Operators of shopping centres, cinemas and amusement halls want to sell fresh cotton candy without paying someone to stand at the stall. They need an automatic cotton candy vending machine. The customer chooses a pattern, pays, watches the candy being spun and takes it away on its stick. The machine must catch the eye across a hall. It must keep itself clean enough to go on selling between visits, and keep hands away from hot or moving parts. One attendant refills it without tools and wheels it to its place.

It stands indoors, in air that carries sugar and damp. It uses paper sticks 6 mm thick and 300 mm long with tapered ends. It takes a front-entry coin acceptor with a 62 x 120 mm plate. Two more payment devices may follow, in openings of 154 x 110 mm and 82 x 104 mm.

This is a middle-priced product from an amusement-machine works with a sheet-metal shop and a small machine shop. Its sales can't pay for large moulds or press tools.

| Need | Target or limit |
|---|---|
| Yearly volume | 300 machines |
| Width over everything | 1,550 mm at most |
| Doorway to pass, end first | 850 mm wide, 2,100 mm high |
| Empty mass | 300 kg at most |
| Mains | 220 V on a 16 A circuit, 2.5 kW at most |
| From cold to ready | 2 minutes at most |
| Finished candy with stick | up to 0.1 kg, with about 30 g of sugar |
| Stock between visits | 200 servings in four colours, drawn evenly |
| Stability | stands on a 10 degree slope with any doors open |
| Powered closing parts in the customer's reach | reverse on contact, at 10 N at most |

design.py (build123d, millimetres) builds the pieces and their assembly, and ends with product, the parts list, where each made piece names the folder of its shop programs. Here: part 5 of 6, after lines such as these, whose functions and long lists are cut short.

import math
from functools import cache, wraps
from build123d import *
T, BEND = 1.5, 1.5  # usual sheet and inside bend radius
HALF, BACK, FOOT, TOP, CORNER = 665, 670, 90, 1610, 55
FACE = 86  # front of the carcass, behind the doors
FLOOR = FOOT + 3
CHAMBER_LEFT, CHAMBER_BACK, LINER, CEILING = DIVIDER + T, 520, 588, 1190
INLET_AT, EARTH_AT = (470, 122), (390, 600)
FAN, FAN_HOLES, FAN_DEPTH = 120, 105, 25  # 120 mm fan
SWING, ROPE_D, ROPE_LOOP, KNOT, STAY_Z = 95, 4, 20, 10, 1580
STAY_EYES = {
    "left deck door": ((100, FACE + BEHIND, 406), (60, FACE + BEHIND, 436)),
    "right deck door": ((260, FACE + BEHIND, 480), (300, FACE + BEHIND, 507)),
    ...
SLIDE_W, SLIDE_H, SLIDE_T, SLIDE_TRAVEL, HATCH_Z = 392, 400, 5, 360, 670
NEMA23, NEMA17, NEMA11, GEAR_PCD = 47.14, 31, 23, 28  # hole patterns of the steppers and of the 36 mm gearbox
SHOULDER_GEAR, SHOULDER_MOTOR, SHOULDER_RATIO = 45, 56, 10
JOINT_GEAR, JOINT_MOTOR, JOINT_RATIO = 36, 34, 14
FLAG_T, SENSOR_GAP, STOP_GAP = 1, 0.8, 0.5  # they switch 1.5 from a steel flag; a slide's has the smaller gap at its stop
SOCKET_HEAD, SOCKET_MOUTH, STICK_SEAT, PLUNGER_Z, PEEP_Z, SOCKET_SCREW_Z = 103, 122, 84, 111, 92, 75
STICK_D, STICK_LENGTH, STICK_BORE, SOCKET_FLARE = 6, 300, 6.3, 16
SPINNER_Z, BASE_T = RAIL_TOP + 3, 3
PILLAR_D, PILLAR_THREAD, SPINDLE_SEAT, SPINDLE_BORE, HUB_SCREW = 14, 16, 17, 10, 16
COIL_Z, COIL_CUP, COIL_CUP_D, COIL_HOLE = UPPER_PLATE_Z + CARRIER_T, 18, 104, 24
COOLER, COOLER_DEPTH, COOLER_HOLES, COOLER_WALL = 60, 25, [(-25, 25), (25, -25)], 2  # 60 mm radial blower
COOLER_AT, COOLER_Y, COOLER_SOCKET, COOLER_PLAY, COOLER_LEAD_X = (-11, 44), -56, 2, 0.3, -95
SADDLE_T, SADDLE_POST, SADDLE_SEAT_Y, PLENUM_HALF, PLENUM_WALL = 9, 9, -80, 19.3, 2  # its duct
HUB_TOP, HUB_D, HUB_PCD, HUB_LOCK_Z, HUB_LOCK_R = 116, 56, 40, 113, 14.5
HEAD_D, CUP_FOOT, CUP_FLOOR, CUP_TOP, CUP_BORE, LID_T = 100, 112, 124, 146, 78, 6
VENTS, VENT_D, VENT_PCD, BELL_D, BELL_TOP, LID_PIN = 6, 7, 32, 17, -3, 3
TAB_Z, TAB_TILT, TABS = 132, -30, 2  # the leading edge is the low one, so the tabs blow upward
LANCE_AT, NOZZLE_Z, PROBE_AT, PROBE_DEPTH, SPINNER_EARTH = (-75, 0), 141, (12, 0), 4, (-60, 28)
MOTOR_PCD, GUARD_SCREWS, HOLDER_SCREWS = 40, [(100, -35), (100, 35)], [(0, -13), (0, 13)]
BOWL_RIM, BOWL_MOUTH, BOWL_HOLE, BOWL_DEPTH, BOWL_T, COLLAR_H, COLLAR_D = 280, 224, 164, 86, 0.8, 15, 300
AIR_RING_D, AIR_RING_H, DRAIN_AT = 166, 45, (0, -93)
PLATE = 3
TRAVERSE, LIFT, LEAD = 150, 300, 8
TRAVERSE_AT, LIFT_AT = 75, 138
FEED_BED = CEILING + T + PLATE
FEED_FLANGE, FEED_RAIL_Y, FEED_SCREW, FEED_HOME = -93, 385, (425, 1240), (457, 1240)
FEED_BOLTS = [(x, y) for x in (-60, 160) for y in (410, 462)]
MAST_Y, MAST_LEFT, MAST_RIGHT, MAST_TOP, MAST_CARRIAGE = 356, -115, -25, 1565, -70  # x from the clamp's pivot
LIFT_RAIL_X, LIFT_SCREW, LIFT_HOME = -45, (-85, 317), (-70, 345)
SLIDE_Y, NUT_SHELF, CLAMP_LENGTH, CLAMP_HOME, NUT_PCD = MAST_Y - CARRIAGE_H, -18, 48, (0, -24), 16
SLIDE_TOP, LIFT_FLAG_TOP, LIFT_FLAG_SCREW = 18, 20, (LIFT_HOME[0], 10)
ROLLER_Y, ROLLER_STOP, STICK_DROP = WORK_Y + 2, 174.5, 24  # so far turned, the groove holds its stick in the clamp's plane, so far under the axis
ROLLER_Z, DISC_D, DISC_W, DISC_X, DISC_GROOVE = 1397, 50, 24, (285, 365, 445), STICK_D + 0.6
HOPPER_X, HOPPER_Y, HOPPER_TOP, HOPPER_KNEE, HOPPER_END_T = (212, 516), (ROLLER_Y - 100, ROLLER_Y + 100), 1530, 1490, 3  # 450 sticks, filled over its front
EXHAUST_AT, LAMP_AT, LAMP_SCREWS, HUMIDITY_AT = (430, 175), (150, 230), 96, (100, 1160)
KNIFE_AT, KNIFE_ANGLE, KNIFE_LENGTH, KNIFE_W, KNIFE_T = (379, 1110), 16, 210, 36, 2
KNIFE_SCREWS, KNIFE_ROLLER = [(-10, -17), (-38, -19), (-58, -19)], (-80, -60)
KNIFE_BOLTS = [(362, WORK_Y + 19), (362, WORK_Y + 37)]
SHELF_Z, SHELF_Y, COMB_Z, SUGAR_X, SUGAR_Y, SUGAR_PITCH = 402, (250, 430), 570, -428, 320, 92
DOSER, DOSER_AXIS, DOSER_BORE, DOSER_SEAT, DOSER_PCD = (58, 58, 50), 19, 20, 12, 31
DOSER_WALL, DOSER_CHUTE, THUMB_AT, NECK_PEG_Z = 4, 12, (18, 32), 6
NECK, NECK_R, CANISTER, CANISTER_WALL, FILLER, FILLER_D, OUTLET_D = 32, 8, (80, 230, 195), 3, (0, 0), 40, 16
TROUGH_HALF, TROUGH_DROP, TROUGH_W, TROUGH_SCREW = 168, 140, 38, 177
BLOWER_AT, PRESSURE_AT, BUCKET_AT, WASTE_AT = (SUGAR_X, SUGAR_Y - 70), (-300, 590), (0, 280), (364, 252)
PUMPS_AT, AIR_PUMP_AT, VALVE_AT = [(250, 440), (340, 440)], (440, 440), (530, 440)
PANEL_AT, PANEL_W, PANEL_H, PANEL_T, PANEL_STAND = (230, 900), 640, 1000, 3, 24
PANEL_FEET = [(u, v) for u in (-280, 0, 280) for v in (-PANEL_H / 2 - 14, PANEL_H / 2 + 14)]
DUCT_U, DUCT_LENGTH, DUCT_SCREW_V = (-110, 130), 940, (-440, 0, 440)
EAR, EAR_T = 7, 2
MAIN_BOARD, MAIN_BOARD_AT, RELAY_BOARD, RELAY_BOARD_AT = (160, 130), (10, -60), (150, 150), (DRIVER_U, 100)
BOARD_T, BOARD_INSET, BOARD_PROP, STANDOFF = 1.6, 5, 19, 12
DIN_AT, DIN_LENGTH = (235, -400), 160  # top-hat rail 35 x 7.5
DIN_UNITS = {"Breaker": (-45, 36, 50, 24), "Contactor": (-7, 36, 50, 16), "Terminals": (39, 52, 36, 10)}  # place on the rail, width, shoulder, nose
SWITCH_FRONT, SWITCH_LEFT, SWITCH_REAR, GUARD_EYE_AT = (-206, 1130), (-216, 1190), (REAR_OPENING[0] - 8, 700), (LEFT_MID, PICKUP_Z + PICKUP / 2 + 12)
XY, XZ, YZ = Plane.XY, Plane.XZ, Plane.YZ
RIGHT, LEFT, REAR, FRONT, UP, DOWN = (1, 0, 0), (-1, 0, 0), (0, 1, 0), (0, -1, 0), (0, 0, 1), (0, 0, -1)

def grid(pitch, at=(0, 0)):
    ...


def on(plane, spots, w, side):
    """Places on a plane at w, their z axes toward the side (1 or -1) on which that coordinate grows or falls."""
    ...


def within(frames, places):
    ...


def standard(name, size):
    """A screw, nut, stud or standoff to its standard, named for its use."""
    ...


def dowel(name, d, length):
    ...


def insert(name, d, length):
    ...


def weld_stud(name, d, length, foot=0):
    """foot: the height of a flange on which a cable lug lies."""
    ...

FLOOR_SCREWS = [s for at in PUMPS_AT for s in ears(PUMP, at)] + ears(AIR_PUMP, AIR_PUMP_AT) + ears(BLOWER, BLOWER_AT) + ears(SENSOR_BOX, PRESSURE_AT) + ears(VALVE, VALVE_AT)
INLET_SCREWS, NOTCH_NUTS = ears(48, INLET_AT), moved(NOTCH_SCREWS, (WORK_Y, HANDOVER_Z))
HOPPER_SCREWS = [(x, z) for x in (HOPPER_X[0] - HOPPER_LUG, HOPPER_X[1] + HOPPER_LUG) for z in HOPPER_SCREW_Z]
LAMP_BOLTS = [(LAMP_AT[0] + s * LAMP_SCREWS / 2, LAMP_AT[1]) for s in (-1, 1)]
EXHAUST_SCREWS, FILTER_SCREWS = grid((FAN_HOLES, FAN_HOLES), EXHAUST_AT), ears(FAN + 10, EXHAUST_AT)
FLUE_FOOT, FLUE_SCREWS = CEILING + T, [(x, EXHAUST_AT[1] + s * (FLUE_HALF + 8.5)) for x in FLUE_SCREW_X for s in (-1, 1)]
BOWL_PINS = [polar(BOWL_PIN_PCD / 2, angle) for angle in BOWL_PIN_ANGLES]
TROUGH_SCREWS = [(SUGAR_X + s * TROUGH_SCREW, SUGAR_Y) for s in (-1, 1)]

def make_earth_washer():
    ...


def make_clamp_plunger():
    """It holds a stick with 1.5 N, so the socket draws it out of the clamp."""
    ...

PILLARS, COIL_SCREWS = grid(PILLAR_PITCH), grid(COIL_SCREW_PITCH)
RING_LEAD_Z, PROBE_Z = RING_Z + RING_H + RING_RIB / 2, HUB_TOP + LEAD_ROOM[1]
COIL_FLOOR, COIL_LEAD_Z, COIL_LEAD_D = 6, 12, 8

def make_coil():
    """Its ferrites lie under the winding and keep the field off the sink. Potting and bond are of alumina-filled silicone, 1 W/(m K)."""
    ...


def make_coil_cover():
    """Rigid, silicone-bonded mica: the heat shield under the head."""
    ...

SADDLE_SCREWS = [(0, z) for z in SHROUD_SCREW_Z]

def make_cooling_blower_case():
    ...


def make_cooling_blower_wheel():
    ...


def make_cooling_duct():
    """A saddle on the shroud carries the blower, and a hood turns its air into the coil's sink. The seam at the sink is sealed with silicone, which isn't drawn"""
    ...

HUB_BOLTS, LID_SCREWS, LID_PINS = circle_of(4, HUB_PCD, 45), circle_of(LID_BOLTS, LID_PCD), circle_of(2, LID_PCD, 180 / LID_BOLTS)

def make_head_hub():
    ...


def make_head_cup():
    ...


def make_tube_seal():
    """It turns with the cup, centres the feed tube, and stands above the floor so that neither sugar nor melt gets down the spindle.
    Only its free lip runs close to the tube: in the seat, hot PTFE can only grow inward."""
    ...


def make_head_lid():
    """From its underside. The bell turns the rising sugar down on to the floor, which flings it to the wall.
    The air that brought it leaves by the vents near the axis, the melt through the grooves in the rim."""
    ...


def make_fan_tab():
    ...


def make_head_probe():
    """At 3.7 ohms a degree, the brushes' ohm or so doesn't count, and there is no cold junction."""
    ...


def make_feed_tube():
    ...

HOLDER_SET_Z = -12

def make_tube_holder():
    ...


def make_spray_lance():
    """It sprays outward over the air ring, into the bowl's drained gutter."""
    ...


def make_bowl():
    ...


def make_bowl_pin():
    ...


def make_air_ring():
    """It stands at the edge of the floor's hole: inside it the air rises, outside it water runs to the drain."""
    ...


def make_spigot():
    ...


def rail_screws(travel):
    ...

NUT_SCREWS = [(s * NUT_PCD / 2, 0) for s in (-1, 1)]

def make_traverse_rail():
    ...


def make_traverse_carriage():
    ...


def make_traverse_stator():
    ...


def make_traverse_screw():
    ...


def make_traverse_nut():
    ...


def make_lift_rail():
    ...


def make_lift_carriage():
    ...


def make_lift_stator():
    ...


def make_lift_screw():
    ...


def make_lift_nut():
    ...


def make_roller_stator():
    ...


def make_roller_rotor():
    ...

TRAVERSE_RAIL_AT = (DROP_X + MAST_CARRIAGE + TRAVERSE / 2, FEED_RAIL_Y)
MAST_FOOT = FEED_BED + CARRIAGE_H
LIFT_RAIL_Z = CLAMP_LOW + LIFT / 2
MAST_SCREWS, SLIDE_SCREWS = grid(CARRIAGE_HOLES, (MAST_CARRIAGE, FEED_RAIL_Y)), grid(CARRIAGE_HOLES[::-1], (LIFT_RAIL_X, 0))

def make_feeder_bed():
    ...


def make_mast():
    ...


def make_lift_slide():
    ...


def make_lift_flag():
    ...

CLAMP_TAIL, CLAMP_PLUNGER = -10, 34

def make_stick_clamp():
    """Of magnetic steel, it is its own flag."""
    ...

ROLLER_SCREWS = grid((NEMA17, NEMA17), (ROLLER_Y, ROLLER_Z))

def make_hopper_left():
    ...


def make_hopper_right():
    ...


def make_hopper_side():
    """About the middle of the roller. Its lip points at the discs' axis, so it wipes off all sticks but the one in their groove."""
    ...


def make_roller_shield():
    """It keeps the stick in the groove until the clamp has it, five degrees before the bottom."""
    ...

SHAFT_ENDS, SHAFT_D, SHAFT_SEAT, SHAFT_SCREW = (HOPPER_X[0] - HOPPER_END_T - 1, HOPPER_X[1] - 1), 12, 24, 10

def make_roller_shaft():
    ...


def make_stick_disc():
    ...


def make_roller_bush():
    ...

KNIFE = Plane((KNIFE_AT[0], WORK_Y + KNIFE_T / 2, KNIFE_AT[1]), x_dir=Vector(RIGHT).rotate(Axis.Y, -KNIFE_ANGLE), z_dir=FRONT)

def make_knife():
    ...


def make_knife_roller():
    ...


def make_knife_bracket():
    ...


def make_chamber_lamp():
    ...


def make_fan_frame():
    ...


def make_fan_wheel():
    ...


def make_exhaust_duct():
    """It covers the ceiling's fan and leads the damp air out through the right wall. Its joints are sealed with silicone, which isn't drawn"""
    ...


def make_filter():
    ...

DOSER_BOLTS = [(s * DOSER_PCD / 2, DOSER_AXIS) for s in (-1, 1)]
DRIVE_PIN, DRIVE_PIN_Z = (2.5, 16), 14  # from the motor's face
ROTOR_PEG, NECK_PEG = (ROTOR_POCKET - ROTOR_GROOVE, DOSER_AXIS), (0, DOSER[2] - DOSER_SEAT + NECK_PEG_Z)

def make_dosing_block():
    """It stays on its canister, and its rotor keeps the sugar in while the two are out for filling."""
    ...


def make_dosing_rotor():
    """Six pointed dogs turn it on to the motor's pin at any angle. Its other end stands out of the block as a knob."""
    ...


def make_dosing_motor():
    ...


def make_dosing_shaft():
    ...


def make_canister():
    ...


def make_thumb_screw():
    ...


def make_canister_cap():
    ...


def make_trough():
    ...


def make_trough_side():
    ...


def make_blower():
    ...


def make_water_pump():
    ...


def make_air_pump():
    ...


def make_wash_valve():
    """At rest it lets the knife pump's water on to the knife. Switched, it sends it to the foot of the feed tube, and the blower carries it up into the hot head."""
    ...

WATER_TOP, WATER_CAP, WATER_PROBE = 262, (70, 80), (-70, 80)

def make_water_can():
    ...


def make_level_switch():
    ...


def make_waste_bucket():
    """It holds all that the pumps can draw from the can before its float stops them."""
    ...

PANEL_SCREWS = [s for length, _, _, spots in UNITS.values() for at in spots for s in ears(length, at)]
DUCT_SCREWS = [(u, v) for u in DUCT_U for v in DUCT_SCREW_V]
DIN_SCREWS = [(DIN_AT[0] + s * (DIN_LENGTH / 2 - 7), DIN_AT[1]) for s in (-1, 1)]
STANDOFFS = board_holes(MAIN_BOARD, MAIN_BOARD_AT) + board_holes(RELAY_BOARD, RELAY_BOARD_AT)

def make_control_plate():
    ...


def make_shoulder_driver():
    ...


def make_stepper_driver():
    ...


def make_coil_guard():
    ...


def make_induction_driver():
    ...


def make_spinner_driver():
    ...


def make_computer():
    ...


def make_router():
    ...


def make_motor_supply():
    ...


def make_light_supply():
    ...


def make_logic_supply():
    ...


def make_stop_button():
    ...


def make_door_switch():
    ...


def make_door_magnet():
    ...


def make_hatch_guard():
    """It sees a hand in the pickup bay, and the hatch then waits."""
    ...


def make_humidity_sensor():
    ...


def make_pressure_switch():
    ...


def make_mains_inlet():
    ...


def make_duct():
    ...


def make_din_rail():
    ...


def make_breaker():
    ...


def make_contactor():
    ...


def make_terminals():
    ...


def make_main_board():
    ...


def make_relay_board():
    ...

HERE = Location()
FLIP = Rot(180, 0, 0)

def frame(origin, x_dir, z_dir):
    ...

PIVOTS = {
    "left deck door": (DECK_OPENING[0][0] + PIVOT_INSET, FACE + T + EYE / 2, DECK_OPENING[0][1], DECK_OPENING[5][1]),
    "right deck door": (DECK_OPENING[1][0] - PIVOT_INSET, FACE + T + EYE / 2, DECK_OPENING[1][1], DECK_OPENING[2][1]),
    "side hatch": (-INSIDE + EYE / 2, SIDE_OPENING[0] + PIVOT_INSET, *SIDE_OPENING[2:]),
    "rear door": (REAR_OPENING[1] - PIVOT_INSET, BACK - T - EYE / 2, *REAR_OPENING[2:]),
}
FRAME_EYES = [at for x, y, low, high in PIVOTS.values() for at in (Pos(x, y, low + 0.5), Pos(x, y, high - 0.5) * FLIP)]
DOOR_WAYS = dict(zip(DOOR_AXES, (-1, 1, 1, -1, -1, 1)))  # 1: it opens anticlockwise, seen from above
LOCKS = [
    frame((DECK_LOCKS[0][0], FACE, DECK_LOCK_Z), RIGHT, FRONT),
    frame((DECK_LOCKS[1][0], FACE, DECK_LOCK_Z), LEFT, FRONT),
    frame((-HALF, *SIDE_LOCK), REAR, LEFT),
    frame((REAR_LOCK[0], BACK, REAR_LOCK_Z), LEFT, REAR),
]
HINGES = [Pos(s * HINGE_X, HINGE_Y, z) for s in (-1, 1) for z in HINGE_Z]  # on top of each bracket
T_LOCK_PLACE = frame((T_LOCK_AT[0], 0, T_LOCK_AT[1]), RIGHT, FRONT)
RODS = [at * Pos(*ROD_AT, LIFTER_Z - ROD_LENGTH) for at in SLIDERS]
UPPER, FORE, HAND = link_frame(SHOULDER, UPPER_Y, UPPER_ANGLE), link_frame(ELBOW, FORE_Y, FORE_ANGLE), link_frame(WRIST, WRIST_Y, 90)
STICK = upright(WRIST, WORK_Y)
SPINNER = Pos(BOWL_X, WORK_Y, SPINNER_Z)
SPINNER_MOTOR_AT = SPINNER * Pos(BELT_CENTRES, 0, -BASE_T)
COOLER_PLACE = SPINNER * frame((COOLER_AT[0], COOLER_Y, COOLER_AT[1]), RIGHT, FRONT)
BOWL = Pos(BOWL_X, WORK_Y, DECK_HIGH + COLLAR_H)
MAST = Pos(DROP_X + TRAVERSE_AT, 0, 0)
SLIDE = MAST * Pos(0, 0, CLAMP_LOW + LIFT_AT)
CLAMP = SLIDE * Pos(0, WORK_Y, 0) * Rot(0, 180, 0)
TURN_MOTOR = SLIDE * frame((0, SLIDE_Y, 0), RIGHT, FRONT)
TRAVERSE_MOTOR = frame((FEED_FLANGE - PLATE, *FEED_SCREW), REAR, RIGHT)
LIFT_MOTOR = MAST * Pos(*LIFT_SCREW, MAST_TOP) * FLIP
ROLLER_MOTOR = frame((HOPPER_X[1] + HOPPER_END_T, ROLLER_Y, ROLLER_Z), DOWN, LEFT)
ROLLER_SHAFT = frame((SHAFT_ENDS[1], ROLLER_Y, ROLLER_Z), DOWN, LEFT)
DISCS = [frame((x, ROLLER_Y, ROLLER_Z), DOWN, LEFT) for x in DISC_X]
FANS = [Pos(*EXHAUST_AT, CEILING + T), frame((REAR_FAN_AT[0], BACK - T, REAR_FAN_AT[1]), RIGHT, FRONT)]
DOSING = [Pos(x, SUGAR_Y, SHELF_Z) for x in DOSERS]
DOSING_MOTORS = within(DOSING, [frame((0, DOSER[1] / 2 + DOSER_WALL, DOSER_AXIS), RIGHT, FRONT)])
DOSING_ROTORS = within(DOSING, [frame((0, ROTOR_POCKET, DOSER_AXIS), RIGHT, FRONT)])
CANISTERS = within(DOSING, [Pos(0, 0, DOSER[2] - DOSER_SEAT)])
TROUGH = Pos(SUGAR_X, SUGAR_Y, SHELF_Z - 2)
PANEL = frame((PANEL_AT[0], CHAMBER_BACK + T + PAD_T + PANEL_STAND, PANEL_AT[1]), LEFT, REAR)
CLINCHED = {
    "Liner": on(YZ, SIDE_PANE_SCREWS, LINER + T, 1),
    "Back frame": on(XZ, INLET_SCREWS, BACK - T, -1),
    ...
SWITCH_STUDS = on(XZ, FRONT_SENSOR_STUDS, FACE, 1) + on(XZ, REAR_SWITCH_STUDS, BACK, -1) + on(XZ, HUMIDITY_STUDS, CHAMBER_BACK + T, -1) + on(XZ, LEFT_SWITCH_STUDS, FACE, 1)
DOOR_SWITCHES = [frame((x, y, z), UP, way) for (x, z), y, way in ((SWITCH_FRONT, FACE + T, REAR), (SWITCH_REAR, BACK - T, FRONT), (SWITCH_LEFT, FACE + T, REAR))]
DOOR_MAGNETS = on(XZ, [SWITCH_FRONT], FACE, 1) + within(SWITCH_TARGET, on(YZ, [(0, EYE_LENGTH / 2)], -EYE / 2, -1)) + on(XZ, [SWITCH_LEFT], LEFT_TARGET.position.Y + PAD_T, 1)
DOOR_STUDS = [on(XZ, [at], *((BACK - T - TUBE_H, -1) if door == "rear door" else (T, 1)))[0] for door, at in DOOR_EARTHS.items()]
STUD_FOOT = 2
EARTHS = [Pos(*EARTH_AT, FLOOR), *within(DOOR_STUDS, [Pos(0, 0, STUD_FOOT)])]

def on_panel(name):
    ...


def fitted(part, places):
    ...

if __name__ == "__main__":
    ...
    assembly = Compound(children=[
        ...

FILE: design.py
        SPINNER * Pos(0, 0, COIL_Z + COIL_FLOOR) * make_coil(),  # Coil-1
        SPINNER * Pos(0, 0, COIL_Z + COIL_CUP) * make_coil_cover(),  # Coil cover-1
        *fitted(standard("Coil screw", "ISO7380 M3x30"), within(SPINNER, on(XY, COIL_SCREWS, COIL_Z + COIL_CUP + 2, 1))),  # Coil screw
        SPINNER * make_cooling_duct(),  # Cooling duct-1
        *fitted(standard("Cooling duct screw", "ISO4762 M3x35"), within(SPINNER, on(XZ, SADDLE_SCREWS, SADDLE_SEAT_Y, -1))),  # Cooling duct screw
        *fitted(insert("Duct insert", 3, 5), within(COOLER_PLACE, on(XY, COOLER_HOLES, 0, 1))),  # Duct insert
        COOLER_PLACE * make_cooling_blower_case(),  # Cooling blower case-1
        COOLER_PLACE * make_cooling_blower_wheel(),  # Cooling blower wheel-1
        *fitted(standard("Cooling blower screw", "ISO7380 M3x30"), within(COOLER_PLACE, on(XY, COOLER_HOLES, COOLER_DEPTH, 1))),  # Cooling blower screw
        SPINNER * make_head_hub(),  # Head hub-1
        SPINNER * on(YZ, [(0, HUB_LOCK_Z)], HUB_SCREW / 2 + 6, 1)[0] * standard("Head set screw", "ISO4026 M3x6"),  # Head set screw-1
        SPINNER * make_head_cup(),  # Head cup-1
        *fitted(standard("Cup bolt", "ISO4017 M4x12"), within(SPINNER, on(XY, HUB_BOLTS, CUP_FLOOR, 1))),  # Cup bolt
        SPINNER * Pos(*PROBE_AT, PROBE_Z) * make_head_probe(),  # Head probe-1
        SPINNER * make_tube_seal(),  # Tube seal-1
        *fitted(dowel("Lid pin", LID_PIN, 10), within(SPINNER, on(XY, LID_PINS, CUP_TOP - 6, 1))),  # Lid pin
        *fitted(make_fan_tab(), [SPINNER * Rot(0, 0, 90 + 360 * k / TABS) * Pos(HEAD_D / 2, 0, TAB_Z) * Rot(TAB_TILT, 0, 0) for k in range(TABS)]),  # Fan tab
        SPINNER * Pos(0, 0, CUP_TOP) * make_head_lid(),  # Head lid-1
        *fitted(standard("Lid bolt", "ISO4017 M4x12"), within(SPINNER, on(XY, LID_SCREWS, CUP_TOP + LID_T, 1))),  # Lid bolt
        SPINNER * make_feed_tube(),  # Feed tube-1
        (HOLDER := SPINNER * Pos(0, 0, -BASE_T)) * make_tube_holder(),  # Tube holder-1
        *fitted(standard("Holder screw", "ISO4762 M3x8"), within(HOLDER, on(XY, HOLDER_SCREWS, -4, -1))),  # Holder screw
        *fitted(standard("Holder set screw", "ISO4026 M4x6"), within(HOLDER, on(YZ, [(0, HOLDER_SET_Z)], -10, -1))),  # Holder set screw
        SPINNER * Pos(*SPINNER_EARTH, 0) * standard("Earth screw", "ISO7045 M4x8"),  # Earth screw-1
        HOLDER * Pos(*SPINNER_EARTH, 0) * FLIP * standard("Earth screw nut", "ISO4032 M4"),  # Earth screw nut-1
        SPINNER * Pos(*LANCE_AT, 0) * make_spray_lance(),  # Spray lance-1
        HOLDER * Pos(*LANCE_AT, 0) * FLIP * standard("Lance nut", "ISO4032 M6"),  # Lance nut-1
        BOWL * make_bowl(),  # Bowl-1
        *fitted(make_bowl_pin(), within(BOWL, on(XY, BOWL_PINS, 0, 1))),  # Bowl pin
        BOWL * Pos(0, 0, BOWL_T - BOWL_DEPTH) * make_air_ring(),  # Air ring-1
        *fitted(make_spigot(), [BOWL * Pos(*DRAIN_AT, -BOWL_DEPTH), TROUGH * Pos(0, 0, -TROUGH_DROP)]),  # Spigot
        # stick feeder
        HERE * make_feeder_bed(),  # Feeder bed-1
        *fitted(standard("Bed screw", "ISO4762 M3x6"), on(XY, FEED_BOLTS, FEED_BED, 1)),  # Bed screw
        (TRAVERSE_RAIL := Pos(*TRAVERSE_RAIL_AT, FEED_BED)) * make_traverse_rail(),  # Traverse rail-1
        MAST * Pos(MAST_CARRIAGE, FEED_RAIL_Y, FEED_BED) * make_traverse_carriage(),  # Traverse carriage-1
        (LIFT_RAIL := MAST * frame((LIFT_RAIL_X, MAST_Y, LIFT_RAIL_Z), UP, FRONT)) * make_lift_rail(),  # Lift rail-1
        SLIDE * frame((LIFT_RAIL_X, MAST_Y, 0), UP, FRONT) * make_lift_carriage(),  # Lift carriage-1
        *fitted(standard("Rail screw", "ISO4762 M3x8"), within(TRAVERSE_RAIL, on(XY, rail_screws(TRAVERSE), 3.5, 1)) + within(LIFT_RAIL, on(XY, rail_screws(LIFT), 3.5, 1))),  # Rail screw
        MAST * make_mast(),  # Mast-1
        SLIDE * make_lift_slide(),  # Lift slide-1
        SLIDE * make_lift_flag(),  # Lift flag-1
        SLIDE * on(XZ, [LIFT_FLAG_SCREW], SLIDE_Y - PLATE - FLAG_T, -1)[0] * standard("Lift flag screw", "ISO7045 M3x5"),  # Lift flag screw-1
        MAST * on(YZ, [FEED_HOME], MAST_LEFT, -1)[0] * standard("Traverse flag", "ISO4017 M4x8"),  # Traverse flag-1
        *fitted(standard("Carriage screw", "ISO4762 M3x6"), within(MAST, on(XY, MAST_SCREWS, MAST_FOOT + PLATE, 1)) + within(SLIDE, on(XZ, SLIDE_SCREWS, SLIDE_Y - PLATE, -1))),  # Carriage screw
        TRAVERSE_MOTOR * make_traverse_stator(),  # Traverse stator-1
        TRAVERSE_MOTOR * make_traverse_screw(),  # Traverse screw-1
        (TRAVERSE_NUT := MAST * frame((MAST_LEFT, *FEED_SCREW), REAR, RIGHT)) * make_traverse_nut(),  # Traverse nut-1
        LIFT_MOTOR * make_lift_stator(),  # Lift stator-1
        LIFT_MOTOR * make_lift_screw(),  # Lift screw-1
        (LIFT_NUT := SLIDE * Pos(*LIFT_SCREW, NUT_SHELF + PLATE) * FLIP) * make_lift_nut(),  # Lift nut-1
        *fitted(standard("Nut screw", "ISO4762 M3x6"), within([TRAVERSE_NUT, LIFT_NUT], on(XY, NUT_SCREWS, PLATE, 1))),  # Nut screw
        *fitted(standard("Stepper screw", "ISO4762 M3x6"), within([TRAVERSE_MOTOR, LIFT_MOTOR], on(XY, grid((NEMA17, NEMA17)), PLATE, 1))),  # Stepper screw
        *fitted(standard("Roller motor screw", "ISO10642 M3x8"), on(YZ, ROLLER_SCREWS, HOPPER_X[1], -1)),  # Roller motor screw
        *fitted(standard("Turn motor screw", "ISO7380 M2.5x6"), within(TURN_MOTOR, on(XY, grid((NEMA11, NEMA11)), PLATE, 1))),  # Turn motor screw
        CLAMP * make_stick_clamp(),  # Stick clamp-1
        CLAMP * Pos(0, 0, -8.5) * FLIP * standard("Clamp set screw", "ISO4026 M4x6"),  # Clamp set screw-1
        CLAMP * on(YZ, [(0, CLAMP_PLUNGER)], STICK_BORE / 2, 1)[0] * make_clamp_plunger(),  # Clamp plunger-1
        HERE * make_hopper_left(),  # Hopper left-1
        HERE * make_hopper_right(),  # Hopper right-1
        *fitted(make_hopper_side(), [Pos(sum(HOPPER_X) / 2, ROLLER_Y, ROLLER_Z) * Rot(0, 0, a) for a in (0, 180)]),  # Hopper side
        Pos(HOPPER_X[0], ROLLER_Y, ROLLER_Z) * make_roller_shield(),  # Roller shield-1
        *fitted(standard("Hopper screw", "ISO7045 M3x6"), on(XZ, HOPPER_SCREWS, CHAMBER_BACK - HOPPER_END_T, -1)),  # Hopper screw
        ROLLER_MOTOR * make_roller_stator(),  # Roller stator-1
        ROLLER_MOTOR * make_roller_rotor(),  # Roller rotor-1
        ROLLER_SHAFT * make_roller_shaft(),  # Roller shaft-1
        *fitted(standard("Shaft set screw", "ISO4026 M4x4"), within(ROLLER_SHAFT, on(YZ, [(0, SHAFT_SCREW)], SHAFT_D / 2, 1))),  # Shaft set screw
        *fitted(make_stick_disc(), DISCS),  # Stick disc
        *fitted(standard("Disc set screw", "ISO4026 M4x25"), within(DISCS, on(YZ, [(0, 0)], 23, 1))),  # Disc set screw
        frame((HOPPER_X[0] - HOPPER_END_T, ROLLER_Y, ROLLER_Z), REAR, LEFT) * make_roller_bush(),  # Roller bush-1
        # knife, lamp and fans
        Location(KNIFE) * make_knife(),  # Knife-1
        Location(KNIFE) * Pos(*KNIFE_ROLLER, -0.2) * FLIP * make_knife_roller(),  # Knife roller-1
        *fitted(standard("Roller nut", "ISO7040 M5"), on(KNIFE, [KNIFE_ROLLER], KNIFE_T, 1)),  # Roller nut
        HERE * make_knife_bracket(),  # Knife bracket-1
        *fitted(standard("Knife screw", "ISO7045 M3x6"), on(KNIFE, KNIFE_SCREWS, KNIFE_T, 1)),  # Knife screw
        Pos(*LAMP_AT, CEILING) * FLIP * make_chamber_lamp(),  # Chamber lamp-1
        Pos(*EXHAUST_AT, CEILING) * FLIP * make_filter(),  # Filter-1
        *fitted(standard("Ceiling screw", "ISO7045 M3x6"), on(XY, KNIFE_BOLTS, CEILING - PLATE, -1) + on(XY, LAMP_BOLTS + FILTER_SCREWS, CEILING - EAR_T, -1)),  # Ceiling screw
        *fitted(make_fan_frame(), FANS),  # Fan frame
        *fitted(make_fan_wheel(), FANS),  # Fan wheel
        *fitted(standard("Fan screw", "ISO7045 M4x10"), within(FANS, on(XY, grid((FAN_HOLES, FAN_HOLES)), -T, -1))),  # Fan screw
        HERE * make_exhaust_duct(),  # Exhaust duct-1
        *fitted(standard("Exhaust screw", "ISO7045 M3x6"), on(XY, FLUE_SCREWS, FLUE_FOOT + T, 1)),  # Exhaust screw
        # sugar and water
        *fitted(make_dosing_block(), DOSING),  # Dosing block
        *fitted(make_thumb_screw(), within(DOSING, on(XZ, [THUMB_AT], -DOSER[1] / 2, -1))),  # Thumb screw
        *fitted(standard("Rotor screw", "ISO4762 M4x20"), within(DOSING, on(YZ, [ROTOR_PEG], -DOSER[0] / 2, -1))),  # Rotor screw
        *fitted(standard("Neck screw", "ISO4762 M3x16"), within(DOSING, [on(YZ, [NECK_PEG], s * DOSER[0] / 2, s)[0] for s in (-1, 1)])),  # Neck screw
        *fitted(make_dosing_motor(), DOSING_MOTORS),  # Dosing motor
        *fitted(make_dosing_shaft(), DOSING_MOTORS),  # Dosing shaft
        *fitted(make_dosing_rotor(), DOSING_ROTORS),  # Dosing rotor
        *fitted(dowel("Drive pin", *DRIVE_PIN), within(DOSING_MOTORS, on(XZ, [(0, DRIVE_PIN_Z)], -DRIVE_PIN[1] / 2, 1))),  # Drive pin
        *fitted(standard("Dosing motor screw", "ISO4762 M3x8"), within(DOSING, on(XZ, DOSER_BOLTS, DOSER[1] / 2, -1))),  # Dosing motor screw
        *fitted(make_canister(), CANISTERS),  # Canister
        *fitted(make_canister_cap(), within(CANISTERS, [Pos(*FILLER, CANISTER[2])])),  # Canister cap
        TROUGH * make_trough(),  # Trough-1
        *fitted(make_trough_side(), [TROUGH * Pos(0, y, 0) for y in (-TROUGH_W / 2 - 1, TROUGH_W / 2)]),  # Trough side
        *fitted(standard("Trough screw", "ISO7045 M4x6"), on(XY, TROUGH_SCREWS, SHELF_Z - 3, -1)),  # Trough screw
        Pos(*BLOWER_AT, FLOOR) * make_blower(),  # Blower-1
        Pos(*PRESSURE_AT, FLOOR) * make_pressure_switch(),  # Pressure switch-1
        *fitted(make_water_pump(), [Pos(*at, FLOOR) for at in PUMPS_AT]),  # Water pump
        Pos(*AIR_PUMP_AT, FLOOR) * make_air_pump(),  # Air pump-1
        Pos(*VALVE_AT, FLOOR) * make_wash_valve(),  # Wash valve-1
        *fitted(standard("Floor screw", "ISO7045 M3x6"), on(XY, FLOOR_SCREWS, FLOOR + EAR_T, 1)),  # Floor screw
        Pos(*BUCKET_AT, FLOOR) * make_water_can(),  # Water can-1
        Pos(*BUCKET_AT, FLOOR) * Pos(*WATER_PROBE, WATER_TOP) * make_level_switch(),  # Level switch-1
        Pos(*WASTE_AT, FLOOR) * make_waste_bucket(),  # Waste bucket-1
        # electrics
        PANEL * make_control_plate(),  # Control plate-1
        *fitted(standard("Plate screw", "ISO7045 M4x8"), within(PANEL, on(XY, PANEL_FEET, PANEL_T - PANEL_STAND, 1))),  # Plate screw
        *fitted(make_shoulder_driver(), on_panel("Shoulder driver")),  # Shoulder driver
        *fitted(make_stepper_driver(), on_panel("Stepper driver")),  # Stepper driver
        *fitted(make_coil_guard(), on_panel("Coil guard")),  # Coil guard
        *fitted(make_induction_driver(), on_panel("Induction driver")),  # Induction driver
        *fitted(make_spinner_driver(), on_panel("Spinner driver")),  # Spinner driver
        *fitted(make_computer(), on_panel("Computer")),  # Computer
        *fitted(make_router(), on_panel("Router")),  # Router
        *fitted(make_motor_supply(), on_panel("Motor supply")),  # Motor supply
        *fitted(make_light_supply(), on_panel("Light supply")),  # Light supply
        *fitted(make_logic_supply(), on_panel("Logic supply")),  # Logic supply
        *fitted(make_stop_button(), on_panel("Stop button")),  # Stop button
        *fitted(make_duct(), [PANEL * Pos(u, 0, 0) for u in DUCT_U]),  # Duct
        (DIN := PANEL * Pos(*DIN_AT, 0)) * make_din_rail(),  # Din rail-1
        DIN * Pos(DIN_UNITS["Breaker"][0], 0, 0) * make_breaker(),  # Breaker-1
        DIN * Pos(DIN_UNITS["Contactor"][0], 0, 0) * make_contactor(),  # Contactor-1
        DIN * Pos(DIN_UNITS["Terminals"][0], 0, 0) * make_terminals(),  # Terminals-1
        *fitted(standard("Panel screw", "ISO7045 M3x6"), within(PANEL, on(XY, PANEL_SCREWS, EAR_T, 1) + on(XY, DUCT_SCREWS, 1.5, 1) + on(XY, DIN_SCREWS, 1, 1))),  # Panel screw
        *fitted(standard("Standoff", f"STANDOFF M3x{STANDOFF}"), within(PANEL, on(XY, STANDOFFS, -PANEL_T, 1))),  # Standoff
        PANEL * Pos(*MAIN_BOARD_AT, STANDOFF - PANEL_T) * make_main_board(),  # Main board-1
        PANEL * Pos(*RELAY_BOARD_AT, STANDOFF - PANEL_T) * make_relay_board(),  # Relay board-1
        *fitted(standard("Board screw", "ISO7045 M3x6"), within(PANEL, on(XY, STANDOFFS, STANDOFF - PANEL_T + BOARD_T, 1))),  # Board screw
        frame((INLET_AT[0], BACK, INLET_AT[1]), RIGHT, REAR) * make_mains_inlet(),  # Mains inlet-1
        *fitted(standard("Inlet screw", "ISO7045 M3x6"), on(XZ, INLET_SCREWS, BACK + 3, 1)),  # Inlet screw
        Pos(*EARTH_AT, FOOT) * FLIP * standard("Earth stud", "ISO4017 M6x16"),  # Earth stud-1
        *fitted(weld_stud("Door earth stud", 6, 12, STUD_FOOT), DOOR_STUDS),  # Door earth stud
        *fitted(make_earth_washer(), EARTHS),  # Earth washer
        *fitted(standard("Earth nut", "ISO4032 M6"), within(EARTHS, [Pos(0, 0, 0.7)])),  # Earth nut
        *fitted(make_door_switch(), DOOR_SWITCHES),  # Door switch
        *fitted(make_door_magnet(), DOOR_MAGNETS),  # Door magnet
        frame((GUARD_EYE_AT[0], FACE + T, GUARD_EYE_AT[1]), RIGHT, REAR) * make_hatch_guard(),  # Hatch guard-1
        frame((HUMIDITY_AT[0], CHAMBER_BACK, HUMIDITY_AT[1]), RIGHT, FRONT) * make_humidity_sensor(),  # Humidity sensor-1
        *fitted(standard("Switch stud", "STUD M3x8"), SWITCH_STUDS),  # Switch stud
        *fitted(standard("Switch nut", "ISO4032 M3"), within(SWITCH_STUDS, [Pos(0, 0, T + EAR_T)])),  # Switch nut
    ])

    PLACES = {}
    for child in assembly.children:
        PLACES.setdefault(child.label, []).append(child.location)

    def copies(names):
        """Names of copies from a list such as "Pin, Nut-2, Screw-1-4": all the pins, one nut and a run of screws."""
        found = []
        for name, *numbers in (item.split("-") for item in names.split(", ")):
            first, last = (numbers[0], numbers[-1]) if numbers else (1, len(PLACES[name]))
            found += [f"{name}-{k}" for k in range(int(first), int(last) + 1)]
        return found

    def join(kind, names, hosts):
        """Joins the copies to their hosts, shared out evenly and in turn."""
        names, hosts = copies(names), copies(hosts)
        return [[name, hosts[k * len(hosts) // len(names)], kind] for k, name in enumerate(names)]

    def put(names, way=None, travel=0, **more):
        return [{"put": [names] if names[0] == "@" else copies(names), **({"from": list(way), "travel": travel} if way else {}), **more}]

    def drive(names, travel=15, side=1, then=()):
        """Steps that bring each copy in along its own z axis; then."""
        ways = {}
        for name in copies(names):
            piece, number = name.split("-")
            way = Plane(PLACES[piece][int(number) - 1]).z_dir * side
            ways.setdefault(tuple(round(c, 4) + 0.0 for c in way), []).append(name)
        return [{"put": alike, **({"path": [[c * travel for c in way], *then]} if then else {"from": list(way), "travel": travel})} for way, alike in ways.items()]

    def steps(*runs):
        return [step for run in runs for step in run]

    def built(name, runs, way=None, travel=0, **more):
        """A group that is built aside and then put in."""
        return [{"group": name, "steps": steps(*runs)}] + put("@" + name, way, travel, **more)

    def axis(place, side=1):
        return {"at": [round(c, 3) for c in place.position], "axis": [round(c, 4) + 0.0 for c in Plane(place).z_dir * side]}

    def hinge(name, parent, place, side=1, **more):
        return {"name": name, "type": "hinge", "on": parent, "moves": name, **axis(place, side), **more}

    def slide(name, parent, place, way, span, **more):
        return {"name": name, "type": "slide", "on": parent, "moves": name, "at": axis(place)["at"], "axis": list(way), "range": span, **more}

    def motor(joint, by, rated, peak, speed):
        return {"joint": joint, "by": copies(by), "rated": rated, "peak": peak, "speed": speed, "brake": False}

    def geared(follower, joint, ratio, between):
        return {"follows": follower, "drive": joint, "ratio": ratio, "between": copies(between), "unit": True}

    def nuts_of(sheet):
        counts = [len(places) for places in CLINCHED.values()]
        first = sum(counts[:list(CLINCHED).index(sheet)])
        return f"Clinch nut-{first + 1}-{first + len(CLINCHED[sheet])}"

    def with_nuts(sheet):
        """A sheet gets its clinch nuts before it is welded in and coated."""
        return put(sheet) + drive(nuts_of(sheet), 8)

    def service_door(k, leaf_name, outward, lower, upper, cam, extras=()):
        """The leaf gets its eyes and lock aside. Its two pivot screws and its cam come from inside, each by its own way."""
        inward = tuple(-c for c in outward)
        return steps(
            built(leaf_name.lower(), [put(leaf_name), put(f"Door eye-{2 * k - 1}-{2 * k}, Door eye-{k + 8}", inward, 20), *extras, put(f"Lock barrel-{k}, Lock plug-{k}", outward, 30), put(f"Lock nut-{k}", inward, 25)], outward, 80),
            drive(f"Pivot screw-{2 * k - 1}", 60, then=lower), drive(f"Pivot screw-{2 * k}", 150, then=upper), drive(f"Lock cam-{k}", 15, -1, cam), drive(f"Cam screw-{k}", then=cam))

    def slider(k, panel, away):
        return [put(panel), put(f"Lifter-{k}", away, 20), drive(f"Lifter screw-{2 * k - 1}-{2 * k}")]

    def joint_drive(k):
        return steps(
            put(f"Joint stator-{k}, Joint rotor-{k}, Joint gearbox-{k}, Joint shaft-{k}", REAR, 30), drive(f"Gearbox screw-{4 * k - 3}-{4 * k}"), drive(f"Barrel sensor-{k + 1}", 25),
            put(f"Motor pod-{k}", REAR, 80), drive(f"Pod screw-{2 * k - 1}-{2 * k}"), put(f"Lead saddle-{k}", REAR, 10))

    def hung(door, pin):
        """A front door drops on its pins wide open, and is swung shut."""
        return {"turn": {**axis(pin, DOOR_WAYS[door]), "angle": SWING}, "path": [[0, 0, 14], [120 * DOOR_WAYS[door], 0, 0]]}

    DOORS_OPEN = {"handle": 90, "left door": SWING, "right door": SWING}
    STAYS = {door: f"{door.capitalize()} stay" for door in STAY_EYES}
    SERVICE = list(PIVOTS)
    LEAVES = ["Left deck door", "Right deck door", "Side hatch", "Rear door, Door rib, Door stile, Fan frame-2, Fan wheel-2, Fan screw-5-8, Door eye-21, Door magnet-2, Door earth stud-3, Earth washer-4, Earth nut-4"]

    bodies = {
        "cabinet": [],
        "left door": copies("Left door, Left rim, Hinge lug-1-2, Door dog-1, Weld pad-13, Door magnet-3, Awning hood, Hood cheek, Awning, Awning screw, Pay face, Pay rim, Pay post, Pay screw, Pay neon, Coin acceptor, Coin screw, Cash box, Weld pad-5-6, "
                            "Cash screw, Handle barrel, Handle screw, Handle nut, Guide bar-1-2, Keeper-1-4, Keeper screw-1-8, Rod foot-1, Rod case-1, Rod foot screw-1-2, Grommet-11, Door eye-13, "
                            f"Door earth stud-1, Earth washer-2, Earth nut-2, {nuts_of('Awning hood')}, {nuts_of('Pay face')}"),
        "handle": copies("Handle, Key"),
        "hatch": copies("Hatch panel, Hatch edge, Lifter-1, Lifter screw-1-2, Push rod-1, Rod end screw-1"),
        "right door": copies("Right door, Right rim, Hinge lug-3-4, Door dog-2, Window reveal, Window pane, Pane screw, Pane nut, Window neon, Candy outline, Outer candy neon, Inner candy neon, Name diffuser, Name panel, Name lamp, "
                             "Display, Display gasket, Speaker, Speaker ring, Weld pad-1-4, Display screw, Door eye-14, Door magnet-1, Door earth stud-2, Earth washer-3, Earth nut-3"),
        "inner door": copies("Inner panel, Lifter-2, Lifter screw-3-4, Push rod-2, Rod end screw-2, Stick jaw, Jaw screw, Jaw buffer"),
        **{name: copies(f"{LEAVES[k - 1]}, Door eye-{2 * k - 1}-{2 * k}, Door eye-{k + 8}, Lock barrel-{k}, Lock nut-{k}") for k, name in enumerate(SERVICE, 1)},
        **{f"{name} lock": copies(f"Lock plug-{k}, Lock cam-{k}, Cam screw-{k}") for k, name in enumerate(SERVICE, 1)},
        "shoulder rotor": copies("Shoulder rotor"),
        "shoulder": copies("Upper arm, Home stud, Lead saddle-1, Shoulder shaft, Shoulder key, Shoulder spacer, Arm bearing inner-1-2, Joint cap-1, Cap screw-1, Joint stator-1, Joint gearbox-1, Gearbox screw-1-4, Motor pod-1, Pod screw-1-2, Barrel sensor-2"),
        "elbow rotor": copies("Joint rotor-1"),
        "elbow": copies("Forearm, Joint key-1, Joint flag-1, Lead saddle-2, Joint shaft-1, Hub set screw-1, Joint cap-2, Cap screw-2, Joint stator-2, Joint gearbox-2, Gearbox screw-5-8, Motor pod-2, Pod screw-3-4, Barrel sensor-3"),
        "wrist rotor": copies("Joint rotor-2"),
        "wrist": copies("Wrist plate, Wrist block, Wrist screw, Joint key-2, Joint flag-2, Joint shaft-2, Hub set screw-2, Joint cap-3, Cap screw-3, Small stator-1, Motor set screw, Motor sleeve, Sleeve screw, Arm bearing outer-3, Stick sensor, Sensor screw, Wrist lead sleeve"),
        "stick spin": copies("Socket, Small rotor-1, Socket set screw, Socket plunger, Arm bearing inner-3"),
        "stick": copies("Stick"),
        "spinner": copies("Spindle, Spindle bearing inner, Spindle pulley, Pulley set screw-1, Ring sleeve, Slip ring, Head hub, Head set screw, Head cup, Cup bolt, Head probe, Tube seal, Fan tab, Lid pin, Head lid, Lid bolt"),
        "spinner motor": copies("Spinner rotor, Motor pulley, Pulley set screw-2"),
        "traverse screw": copies("Traverse screw"),
        "traverse": copies(f"Mast, {nuts_of('Mast')}, Traverse carriage, Traverse flag, Traverse nut, Nut screw-1-2, Carriage screw-1-4, Lift rail, Rail screw-5-8, Lift stator, Stepper screw-5-8, Barrel sensor-5, Sensor nut-2"),
        "lift screw": copies("Lift screw"),
        "lift": copies("Lift slide, Lift flag, Lift flag screw, Lift carriage, Lift nut, Nut screw-3-4, Carriage screw-5-8, Small stator-2, Turn motor screw, Barrel sensor-6, Sensor nut-3"),
        "clamp": copies("Stick clamp, Small rotor-2, Clamp set screw, Clamp plunger"),
        "roller": copies("Roller shaft, Roller rotor, Shaft set screw, Stick disc, Disc set screw"),
        **{f"sugar {k}": copies(f"Dosing rotor-{k}, Dosing shaft-{k}, Drive pin-{k}") for k in (1, 2, 3, 4)},
    }

    joins = steps(
        # MIG stitch welds; studs are stud welded
        join("weld", "Floor beam, Caster pad, Divider, Chamber back, Bucket partition, Left wall, Right wall, Front frame, Back frame", "Floor"),
        join("weld", "Chamber back, Deck, Ceiling, Pickup floor, Pickup roof, Sugar shelf, Canister comb, Guide bar-3-4, Rod foot-2, Hinge gusset-5-6", "Divider"),
        join("weld", "Bucket partition, Liner, Deck, Ceiling, Weld pad-7-12", "Chamber back"),
        join("weld", "Spinner rail", "Bucket partition"), join("weld", "Spinner rail, Deck, Side reveal, Weld pad-14-16", "Liner"),
        join("weld", "Spinner stud-1, Spinner stud-3, Spinner stud-2, Spinner stud-4", "Spinner rail"), join("weld", "Bowl collar", "Deck"), join("weld", "Doser wall", "Sugar shelf"),
        join("weld", "Side reveal, Ceiling, Chamber back, Front frame, Back frame, Sign pad-2, Hinge gusset-3-4", "Right wall"),
        join("weld", "Pickup floor, Pickup roof, Sugar shelf, Canister comb, Right wall, Front frame, Back frame, Sign pad-1, Lock strike-1, Frame eye-5-6, Hinge gusset-1-2, Door eye-17", "Left wall"),
        join("weld", "Divider, Deck, Door post, Frame eye-1-4, Hinge bracket, Hinge gusset, Pickup throat, Door eye-15-16, Door eye-19-20", "Front frame"),
        join("weld", "Divider, Frame eye-7-8, Lock strike-2, Door eye-18", "Back frame"), join("weld", "Left door, Right door, Door rib-2", "Door earth stud"),
        join("weld", "Door eye-1-8", "Left deck door, Right deck door, Side hatch, Rear door"), join("weld", "Door rib, Door stile, Door eye-21", "Rear door"),
        join("weld", "Door eye-9-14", "Left deck door, Right deck door, Side hatch, Rear door, Left door, Right door"),
        join("weld", "Left rim, Hood cheek, Weld pad-5-6, Weld pad-13, Guide bar-1-2, Rod foot-1", "Left door"), join("weld", "Hood cheek", "Awning hood"),
        join("weld", "Right rim, Window reveal, Speaker ring, Weld pad-1-4", "Right door"), join("weld", "Hinge lug", "Left rim, Right rim"), join("weld", "Door dog", "Left rim, Right rim"), join("weld", "Pay rim, Pay post", "Pay face"),
        join("weld", "Sign frame, Sign lug", "Sign rim"), join("weld", "Flower rim, Flower post", "Flower face"), join("weld", "Flower rim, Stem rim", "Stem face"), join("weld", "Band cheek, Band post", "Band"),
        # TIG welds in stainless steel
        join("weld", "Air ring, Spigot-1, Bowl pin", "Bowl"), join("weld", "Fan tab", "Head cup"), join("weld", "Trough side, Spigot-2", "Trough"),
        join("weld", "Hopper side, Roller shield", "Hopper left"), join("weld", "Hopper side, Roller shield", "Hopper right"),
        join("glue", "Window neon, Display gasket, Name diffuser, Name lamp", "Right door"), join("glue", "Name panel", "Name diffuser"), join("glue", "Candy outline, Outer candy neon, Inner candy neon", "Window pane"),
        join("glue", "Pay neon", "Pay face"), join("glue", "Half mirror", "Sign frame"), join("glue", "Sign mirror", "Sign back"), join("glue", "Sign strip", "Sign rim"),
        join("glue", "Flower lens", "Flower face"), join("glue", "Flower neon", "Flower rim"), join("glue", "Flower lamp", "Left wall"), join("glue", "Vent mesh", "Deck"),
        join("glue", "Hatch edge", "Hatch panel"), join("glue", "Lead saddle", "Motor pod"),
        # high-temperature epoxy
        join("glue", "Ring sleeve", "Spindle"), join("glue", "Slip ring", "Ring sleeve"), join("glue", "Coil sleeve", "Coil sink"), join("glue", "Head probe", "Head cup"),
        join("glue", "Home stud", "Upper arm"), join("glue", "Joint flag", "Forearm, Wrist plate"), join("glue", "Door magnet", "Right door, Door eye-21, Weld pad-13"),
        # heat-conducting silicone adhesive, neutral cure, over the coil's whole underside
        join("glue", "Coil", "Coil sink"),
        join("glue", "Barrel sensor-1-3, Stick eye-2", "Shoulder plate, Upper arm, Forearm, Stick notch"), join("glue", "Socket plunger, Socket set screw", "Socket"),
        join("glue", "Clamp plunger, Clamp set screw", "Stick clamp"), join("glue", "Hub set screw", "Forearm, Wrist plate"), join("glue", "Pulley set screw", "Spindle pulley, Motor pulley"),
        # self-clinching nuts, studs and standoffs
        *(join("press", nuts_of(sheet), sheet) for sheet in CLINCHED), join("press", "Trough nut", "Sugar shelf"), join("press", "Sign nut", "Left wall, Right wall"),
        join("press", "Switch stud", "Front frame, Front frame, Back frame, Chamber back, Front frame"), join("press", "Standoff", "Control plate"),
        # fits and clips
        join("press", "Hinge pin", "Hinge bracket"), join("snap", "Roller bush", "Hopper left"), join("snap", "Arm gland", "Shoulder box"),
        join("snap", "Bushing-1-5", "Chamber back"), join("snap", "Bushing-6-8", "Divider"), join("snap", "Bushing-9-10", "Bucket partition"),
        join("snap", "Grommet-1-4", "Ceiling"), join("snap", "Grommet-5-6", "Pickup roof"), join("snap", "Grommet-7-12", "Pickup floor, Left wall, Right wall, Sign rim, Left door, Exhaust duct"),
        join("press", "Wrist lead sleeve", "Wrist plate"), join("press", "Tube seal, Lid pin", "Head cup"), join("press", "Drive pin", "Dosing shaft"), join("press", "Duct insert", "Cooling duct"),
        *(join("tie", stay, f"Door eye-{k + eye}") for k, stay in enumerate(STAYS.values()) for eye in (9, 15)),
        join("press", "Arm bearing outer-1-2", "Shoulder plate"), join("press", "Arm bearing inner-3", "Socket"),
        join("press", "Spindle bearing inner", "Spindle"), join("snap", "Canister cap", "Canister"), join("snap", "Level switch", "Water can"),
        join("clamp", "Breaker, Contactor, Terminals", "Din rail"),
        join("rests", "Bowl", "Bowl collar"), join("rests", "Water can, Waste bucket", "Floor"),
    )

    joints = [
        # The controller also keeps the stick off deck, bowl, knife and the shut inner door; these ranges are each joint's own
        hinge("shoulder", "cabinet", UPPER, range=[-2, 148]),
        hinge("elbow", "shoulder", FORE, range=[-124, 76], after={"shoulder": 60, "wrist": -60}),
        hinge("wrist", "elbow", HAND, range=[-171, 49], after={"shoulder": 45, "elbow": -45}),
        hinge("stick spin", "wrist", STICK),
        slide("stick", "stick spin", STICK, UP, [0, SOCKET_MOUTH - STICK_SEAT + 2], comes_out=True, holds_by=copies("Socket plunger-1, Stick")),
        hinge("shoulder rotor", "cabinet", UPPER), hinge("elbow rotor", "shoulder", FORE), hinge("wrist rotor", "elbow", HAND),
        hinge("spinner motor", "cabinet", SPINNER_MOTOR_AT), hinge("spinner", "cabinet", SPINNER),  # anticlockwise from above, so that drag tightens the hub
        hinge("roller", "cabinet", ROLLER_SHAFT, -1),
        slide("traverse", "cabinet", TRAVERSE_NUT, RIGHT, [-TRAVERSE_AT, TRAVERSE - TRAVERSE_AT]), hinge("traverse screw", "cabinet", TRAVERSE_MOTOR),
        slide("lift", "traverse", LIFT_NUT, UP, [-LIFT_AT, LIFT - LIFT_AT], after={"traverse": -TRAVERSE_AT}), hinge("lift screw", "traverse", LIFT_MOTOR, -1),
        hinge("clamp", "lift", TURN_MOTOR, range=[0, 90]),
        slide("inner door", "cabinet", RODS[1], UP, [0, SLIDE_TRAVEL]), slide("hatch", "left door", RODS[0], UP, [0, SLIDE_TRAVEL]),
        *(hinge(f"sugar {k}", "cabinet", at) for k, at in enumerate(DOSING_ROTORS, 1)),
        hinge("left door", "cabinet", HINGES[0], DOOR_WAYS["left door"], range=[0, SWING], after={"handle": 90}),
        hinge("handle", "left door", T_LOCK_PLACE, -1, range=[0, 90], holds_by=copies("Handle barrel, Handle")),
        hinge("right door", "cabinet", HINGES[2], DOOR_WAYS["right door"], range=[0, SWING], after={"handle": 90, "left door": SWING}),
        *(hinge(name, "cabinet", FRAME_EYES[2 * k], DOOR_WAYS[name], range=[0, SWING], after={**(DOORS_OPEN if k < 2 else {}), f"{name} lock": 90}) for k, name in enumerate(SERVICE)),
        *(hinge(f"{name} lock", name, LOCKS[k - 1], range=[0, 90], holds_by=copies(f"Lock barrel-{k}, Lock plug-{k}")) for k, name in enumerate(SERVICE, 1)),
    ]

    couples = [
        geared("shoulder rotor", "shoulder", SHOULDER_RATIO, "Shoulder rotor, Shoulder shaft"),
        geared("elbow rotor", "elbow", JOINT_RATIO, "Joint rotor-1, Joint shaft-1"),
        geared("wrist rotor", "wrist", JOINT_RATIO, "Joint rotor-2, Joint shaft-2"),
        geared("traverse screw", "traverse", -360 / LEAD, "Traverse screw, Traverse nut"),
        geared("lift screw", "lift", -360 / LEAD, "Lift screw, Lift nut"),
        {"follows": "spinner motor", "drive": "spinner", "between": copies("Motor pulley, Spindle pulley"), "belt": "Belt-1"},
    ]

    drives = [
        motor("shoulder", "Shoulder stator, Shoulder rotor", 8, 10.5, 60),
        motor("elbow", "Joint stator-1, Joint rotor-1", 2.7, 3.3, 90),
        motor("wrist", "Joint stator-2, Joint rotor-2", 2, 3.3, 120),
        motor("stick spin", "Small stator-1, Small rotor-1", 0.08, 0.1, 2400),
        motor("spinner", "Spinner stator, Spinner rotor", 0.45, 0.9, 18000),
        motor("roller", "Roller stator, Roller rotor", 0.3, 0.4, 360),
        motor("traverse", "Traverse stator, Traverse screw", 80, 120, 100),
        motor("lift", "Lift stator, Lift screw", 80, 120, 100),
        motor("clamp", "Small stator-2, Small rotor-2", 0.08, 0.1, 90),
        motor("hatch", "Rod case-1, Push rod-1", 50, 60, 80),
        motor("inner door", "Rod case-2, Push rod-2", 50, 60, 80),
        *(motor(f"sugar {k}", f"Dosing motor-{k}, Dosing shaft-{k}", 0.5, 1, 360) for k in (1, 2, 3, 4)),
    ]

    order = steps(
        # carcass
        put("Floor"), put("Floor beam", DOWN, 40), put("Caster pad", UP, 20),
        built("divider", [with_nuts("Divider"), put("Guide bar-3-4, Hinge gusset-5", LEFT, 20), put("Hinge gusset-6", RIGHT, 20), put("Rod foot-2", LEFT, 60)], UP, 60),
        built("chamber back", [with_nuts("Chamber back"), drive("Switch stud-7-8", 12, -1), drive("Weld pad-7-12")], UP, 60),
        put("Bucket partition", FRONT, 450), built("liner", [with_nuts("Liner"), put("Weld pad-14-16", LEFT, 20)], FRONT, 450),
        built("rails", [put("Spinner rail-1"), drive("Spinner stud-1, Spinner stud-3", 20)], UP, 120),
        built("rear rail", [put("Spinner rail-2"), drive("Spinner stud-2, Spinner stud-4", 20)], UP, 120),
        built("deck", [with_nuts("Deck"), put("Bowl collar", UP, 30)], FRONT, 450),
        put("Side reveal", RIGHT, 90), built("ceiling", [with_nuts("Ceiling")], FRONT, 450),
        built("shelf", [put("Sugar shelf"), drive("Trough nut"), put("Doser wall", UP, 20)], LEFT, 100), put("Canister comb", LEFT, 100), put("Pickup floor", LEFT, 100), put("Pickup roof", LEFT, 100),
        built("right wall", [put("Right wall"), drive("Sign nut-3-4"), put("Sign pad-2", UP, 20), put("Hinge gusset-3-4", LEFT, 30)], RIGHT, 900),
        built("left wall", [put("Left wall"), drive("Sign nut-1-2"), put("Sign pad-1", UP, 20), put("Frame eye-5-6, Lock strike-1, Hinge gusset-1-2, Door eye-17", RIGHT, 30)], LEFT, 500),
        built("front frame", [put("Front frame"), drive("Switch stud-1-4, Switch stud-9-10", 12, -1), put("Door post, Frame eye-1-4, Door eye-15-16", REAR, 30), put("Hinge bracket, Pickup throat, Door eye-19-20", FRONT, 50)], FRONT, 100),
        built("back frame", [with_nuts("Back frame"), drive("Switch stud-5-6", 12, -1), put("Frame eye-7-8, Lock strike-2, Door eye-18", FRONT, 30)], REAR, 100),
        # after coating
        put("Caster fork, Caster wheel", DOWN, 30), *(drive(", ".join(copies("Caster bolt")[k::2]), 20, then=[[0, y, 0], [0, 0, -60]]) for k, y in enumerate((-30, 30))),
        drive("Hinge pin", 25), drive("Earth stud", 20), drive("Earth washer-1", 70), drive("Earth nut-1", 70),
        drive("Bushing-1", then=[[60, 0, 0]]), drive("Bushing-2-5"), drive("Bushing-6-8", 70, then=[[0, 0, 80], [0, -560, 0]]), drive("Bushing-9-10", 80, then=[[0, 0, 30]]),
        drive("Grommet-1-3", 40), drive("Grommet-4", 40, then=[[-80, 0, 0]]), drive("Grommet-5", 40), drive("Grommet-6", 40, then=[[60, 0, 0]]), drive("Grommet-7", 40, then=[[-90, 0, 0]]),
        drive("Grommet-8", 20, -1), drive("Grommet-9", 20),
        put("Side pane", LEFT, 40), drive("Side pane screw, Deck screw"), drive("Vent mesh", 20),
        drive("Door switch-1, Door switch-3, Hatch guard", 7, then=[[-120, 0, 0], [0, 0, -250]]), drive("Switch nut-1-4, Switch nut-9-10", then=[[-120, 0, 0], [0, 0, -250]]),
        drive("Door switch-2", then=[[60, 0, 0]]), drive("Switch nut-5-6", then=[[60, 0, 0]]), drive("Humidity sensor"), drive("Switch nut-7-8"),
        # spinner
        built("spinner", [
            put("Spinner base"), put("Spinner stator, Spinner rotor", DOWN, 45), drive("Spinner motor screw"), put("Motor pulley", UP, 30), drive("Pulley set screw-2"),
            built("lower plate", [put("Bearing plate-1"), put("Spindle bearing inner-1, Spindle bearing outer-1", UP, 15)], UP, 20),
            built("spindle", [put("Spindle"), put("Spindle pulley", UP, 100), drive("Pulley set screw-1"),
                              built("slip rings", [put("Ring sleeve"), put("Slip ring-1", DOWN, 20), put("Slip ring-2", UP, 20)], UP, 80)], UP, 20),
            put("Belt", in_place="threaded"),  # round the spindle's pulley, and over the open end of the motor's with the motor slid in
            put("Pillar", UP, 20), drive("Pillar screw", 35),
            put("Spindle bearing inner-2, Spindle bearing outer-2", UP, 50), put("Bearing spring", UP, 40),
            built("upper plate", [put("Bearing plate-2"), put("Brush block", DOWN, 20), drive("Brush screw")], UP, 80), drive("Upper plate screw", 40),
            put("Shroud", UP, 120), drive("Shroud screw"), put("Belt guard", RIGHT, 90), drive("Guard screw"),
            put("Coil sink", UP, 40), put("Coil sleeve", UP, 30), put("Coil", UP, 30), put("Coil cup", UP, 40), put("Coil cover", UP, 20), drive("Coil screw", 35),
            built("cooling duct", [put("Cooling duct"), drive("Duct insert")], FRONT, 30), drive("Cooling duct screw", 45),
            put("Cooling blower case, Cooling blower wheel", path=[[0, 0, -COOLER_SOCKET - 0.5], [0, -40, 0]]), drive("Cooling blower screw", 35),
            put("Head hub", UP, 40), drive("Head set screw", 25),
            built("head", [put("Head cup"), put("Fan tab-1", REAR, 20), put("Fan tab-2", FRONT, 20), drive("Head probe", 15, -1), put("Tube seal", UP, 35), drive("Lid pin")], UP, 20), drive("Cup bolt", 40),
            put("Tube holder", DOWN, 20), drive("Holder screw"), put("Feed tube", DOWN, 180), drive("Holder set screw"),
            put("Head lid", UP, 20), drive("Lid bolt"), put("Spray lance", UP, 25), drive("Lance nut", 20), drive("Earth screw"), drive("Earth screw nut"),
        ], path=[[0, 0, 20], [-10, 0, 0], [0, 0, 280], [0, -450, 0]]),
        drive("Spinner nut", 20),
        built("bowl", [put("Bowl"), put("Air ring", UP, 100), put("Spigot-1", DOWN, 20), put("Bowl pin", DOWN, 20)], path=[[0, 0, 130], [0, -450, 0]]),
        # sugar and water
        put("Dosing motor, Dosing shaft", path=[[0, 25, 0], [0, 0, 50], [0, -350, 0]]), drive("Dosing motor screw"), drive("Drive pin", 35),
        built("trough", [put("Trough"), put("Trough side-1", FRONT, 20), put("Trough side-2", REAR, 20), put("Spigot-2", DOWN, 20)], path=[[0, 0, -30], [4, 0, 0], [0, -350, 0]]), drive("Trough screw", 30),
        put("Blower", path=[[0, -60, 0], [0, 0, 40]]), put("Pressure switch, Water pump, Air pump, Wash valve", UP, 40), drive("Floor screw", 45),
        *(built(f"canister {k}", [
            put(f"Dosing rotor-{k}"), put(f"Dosing block-{k}", FRONT, 75), drive(f"Rotor screw-{k}", 25),
            put(f"Canister-{k}", UP, 20), drive(f"Neck screw-{2 * k - 1}-{2 * k}", 20), put(f"Canister cap-{k}", UP, 15),
        ], FRONT, 360) for k in (1, 2, 3, 4)),
        drive("Thumb screw", 70),
        built("water", [put("Water can"), put("Level switch", UP, 240)], path=[[0, 0, 35], [0, -400, 0]]),
        # inner door
        built("notch", [put("Stick notch"), drive("Stick eye-2", 25, -1)], LEFT, 90), drive("Notch screw", 70),
        built("inner door", slider(2, "Inner panel", LEFT) + [put("Stick jaw", LEFT, 20), drive("Jaw screw", 20), drive("Jaw buffer")], path=[[-140, 0, 0], [0, 0, -134]]),
        put("Keeper-5-6", path=[[-140, 0, 0], [0, 0, -130]]), drive("Keeper screw-9-12", 140, then=[[0, 0, -130]]), put("Keeper-7-8", LEFT, 140), drive("Keeper screw-13-16", 140),
        put("Rod case-2, Push rod-2", path=[[-40, 0, 0], [0, 0, -190]]), drive("Rod foot screw-3-4", 20, then=[[-60, 0, 0]]), drive("Rod end screw-2", then=[[-80, 0, 0]]),
        # arm
        built("arm", [
            put("Shoulder box"), put("Arm gland", RIGHT, 15), put("Shoulder stator, Shoulder rotor, Shoulder gearbox, Shoulder shaft", path=[[0, 30, 0], [-90, 0, 0]]),
            built("shoulder plate", [put("Shoulder plate"), put("Arm bearing inner-2, Arm bearing outer-2", REAR, 15), put("Arm bearing inner-1, Arm bearing outer-1", REAR, 15), drive("Barrel sensor-1", 25)], FRONT, 30),
            drive("Shoulder screw", 30), put("Shoulder spacer", FRONT, 20), put("Shoulder key", FRONT, 12),
            built("upper arm", [put("Upper arm"), put("Home stud", REAR, 10), joint_drive(1)], FRONT, 15), put("Joint cap-1", FRONT, 10), drive("Cap screw-1"),
            put("Joint key-1", [round(c, 4) + 0.0 for c in Plane(FORE).x_dir], 12), built("forearm", [put("Forearm"), put("Joint flag-1", REAR, 10), joint_drive(2)], FRONT, 15), drive("Hub set screw-1", 20), put("Joint cap-2", FRONT, 10), drive("Cap screw-2"),
            put("Joint key-2", UP, 12), built("wrist", [
                put("Wrist block"), put("Wrist plate", REAR, 15), drive("Wrist screw", 20), put("Joint flag-2", REAR, 10), put("Small stator-1, Small rotor-1", UP, 20), drive("Motor set screw"),
                put("Motor sleeve", UP, 60), drive("Sleeve screw"), drive("Wrist lead sleeve"),
                built("socket", [put("Socket"), put("Arm bearing inner-3, Arm bearing outer-3", DOWN, 10), drive("Socket plunger")], UP, 25), drive("Socket set screw"),
                put("Stick sensor", REAR, 20), drive("Sensor screw"), put("Joint cap-3", FRONT, 10), drive("Cap screw-3"),
            ], FRONT, 15),
            drive("Hub set screw-2", 20),
        ], path=[[50, 0, 15], [0, -480, 0]]),
        drive("Box screw"), put("Stick", UP, 45),
        # knife, lamp, exhaust and feeder
        built("knife", [put("Knife"), put("Knife roller", REAR, 10), drive("Pivot screw-9", 35), drive("Roller nut"), put("Knife bracket", REAR, 15), drive("Knife screw")], DOWN, 30),
        drive("Ceiling screw-1-2", then=[[-60, 0, 0]]), put("Fan frame-1, Fan wheel-1", UP, 40), drive("Fan screw-1-4"), put("Chamber lamp, Filter", DOWN, 30), drive("Ceiling screw-3-6", 30),
        built("duct", [put("Exhaust duct"), drive("Grommet-12")], path=[[0, 0, 30], [-90, 0, 0], [0, -300, 0]]), drive("Exhaust screw", 90),
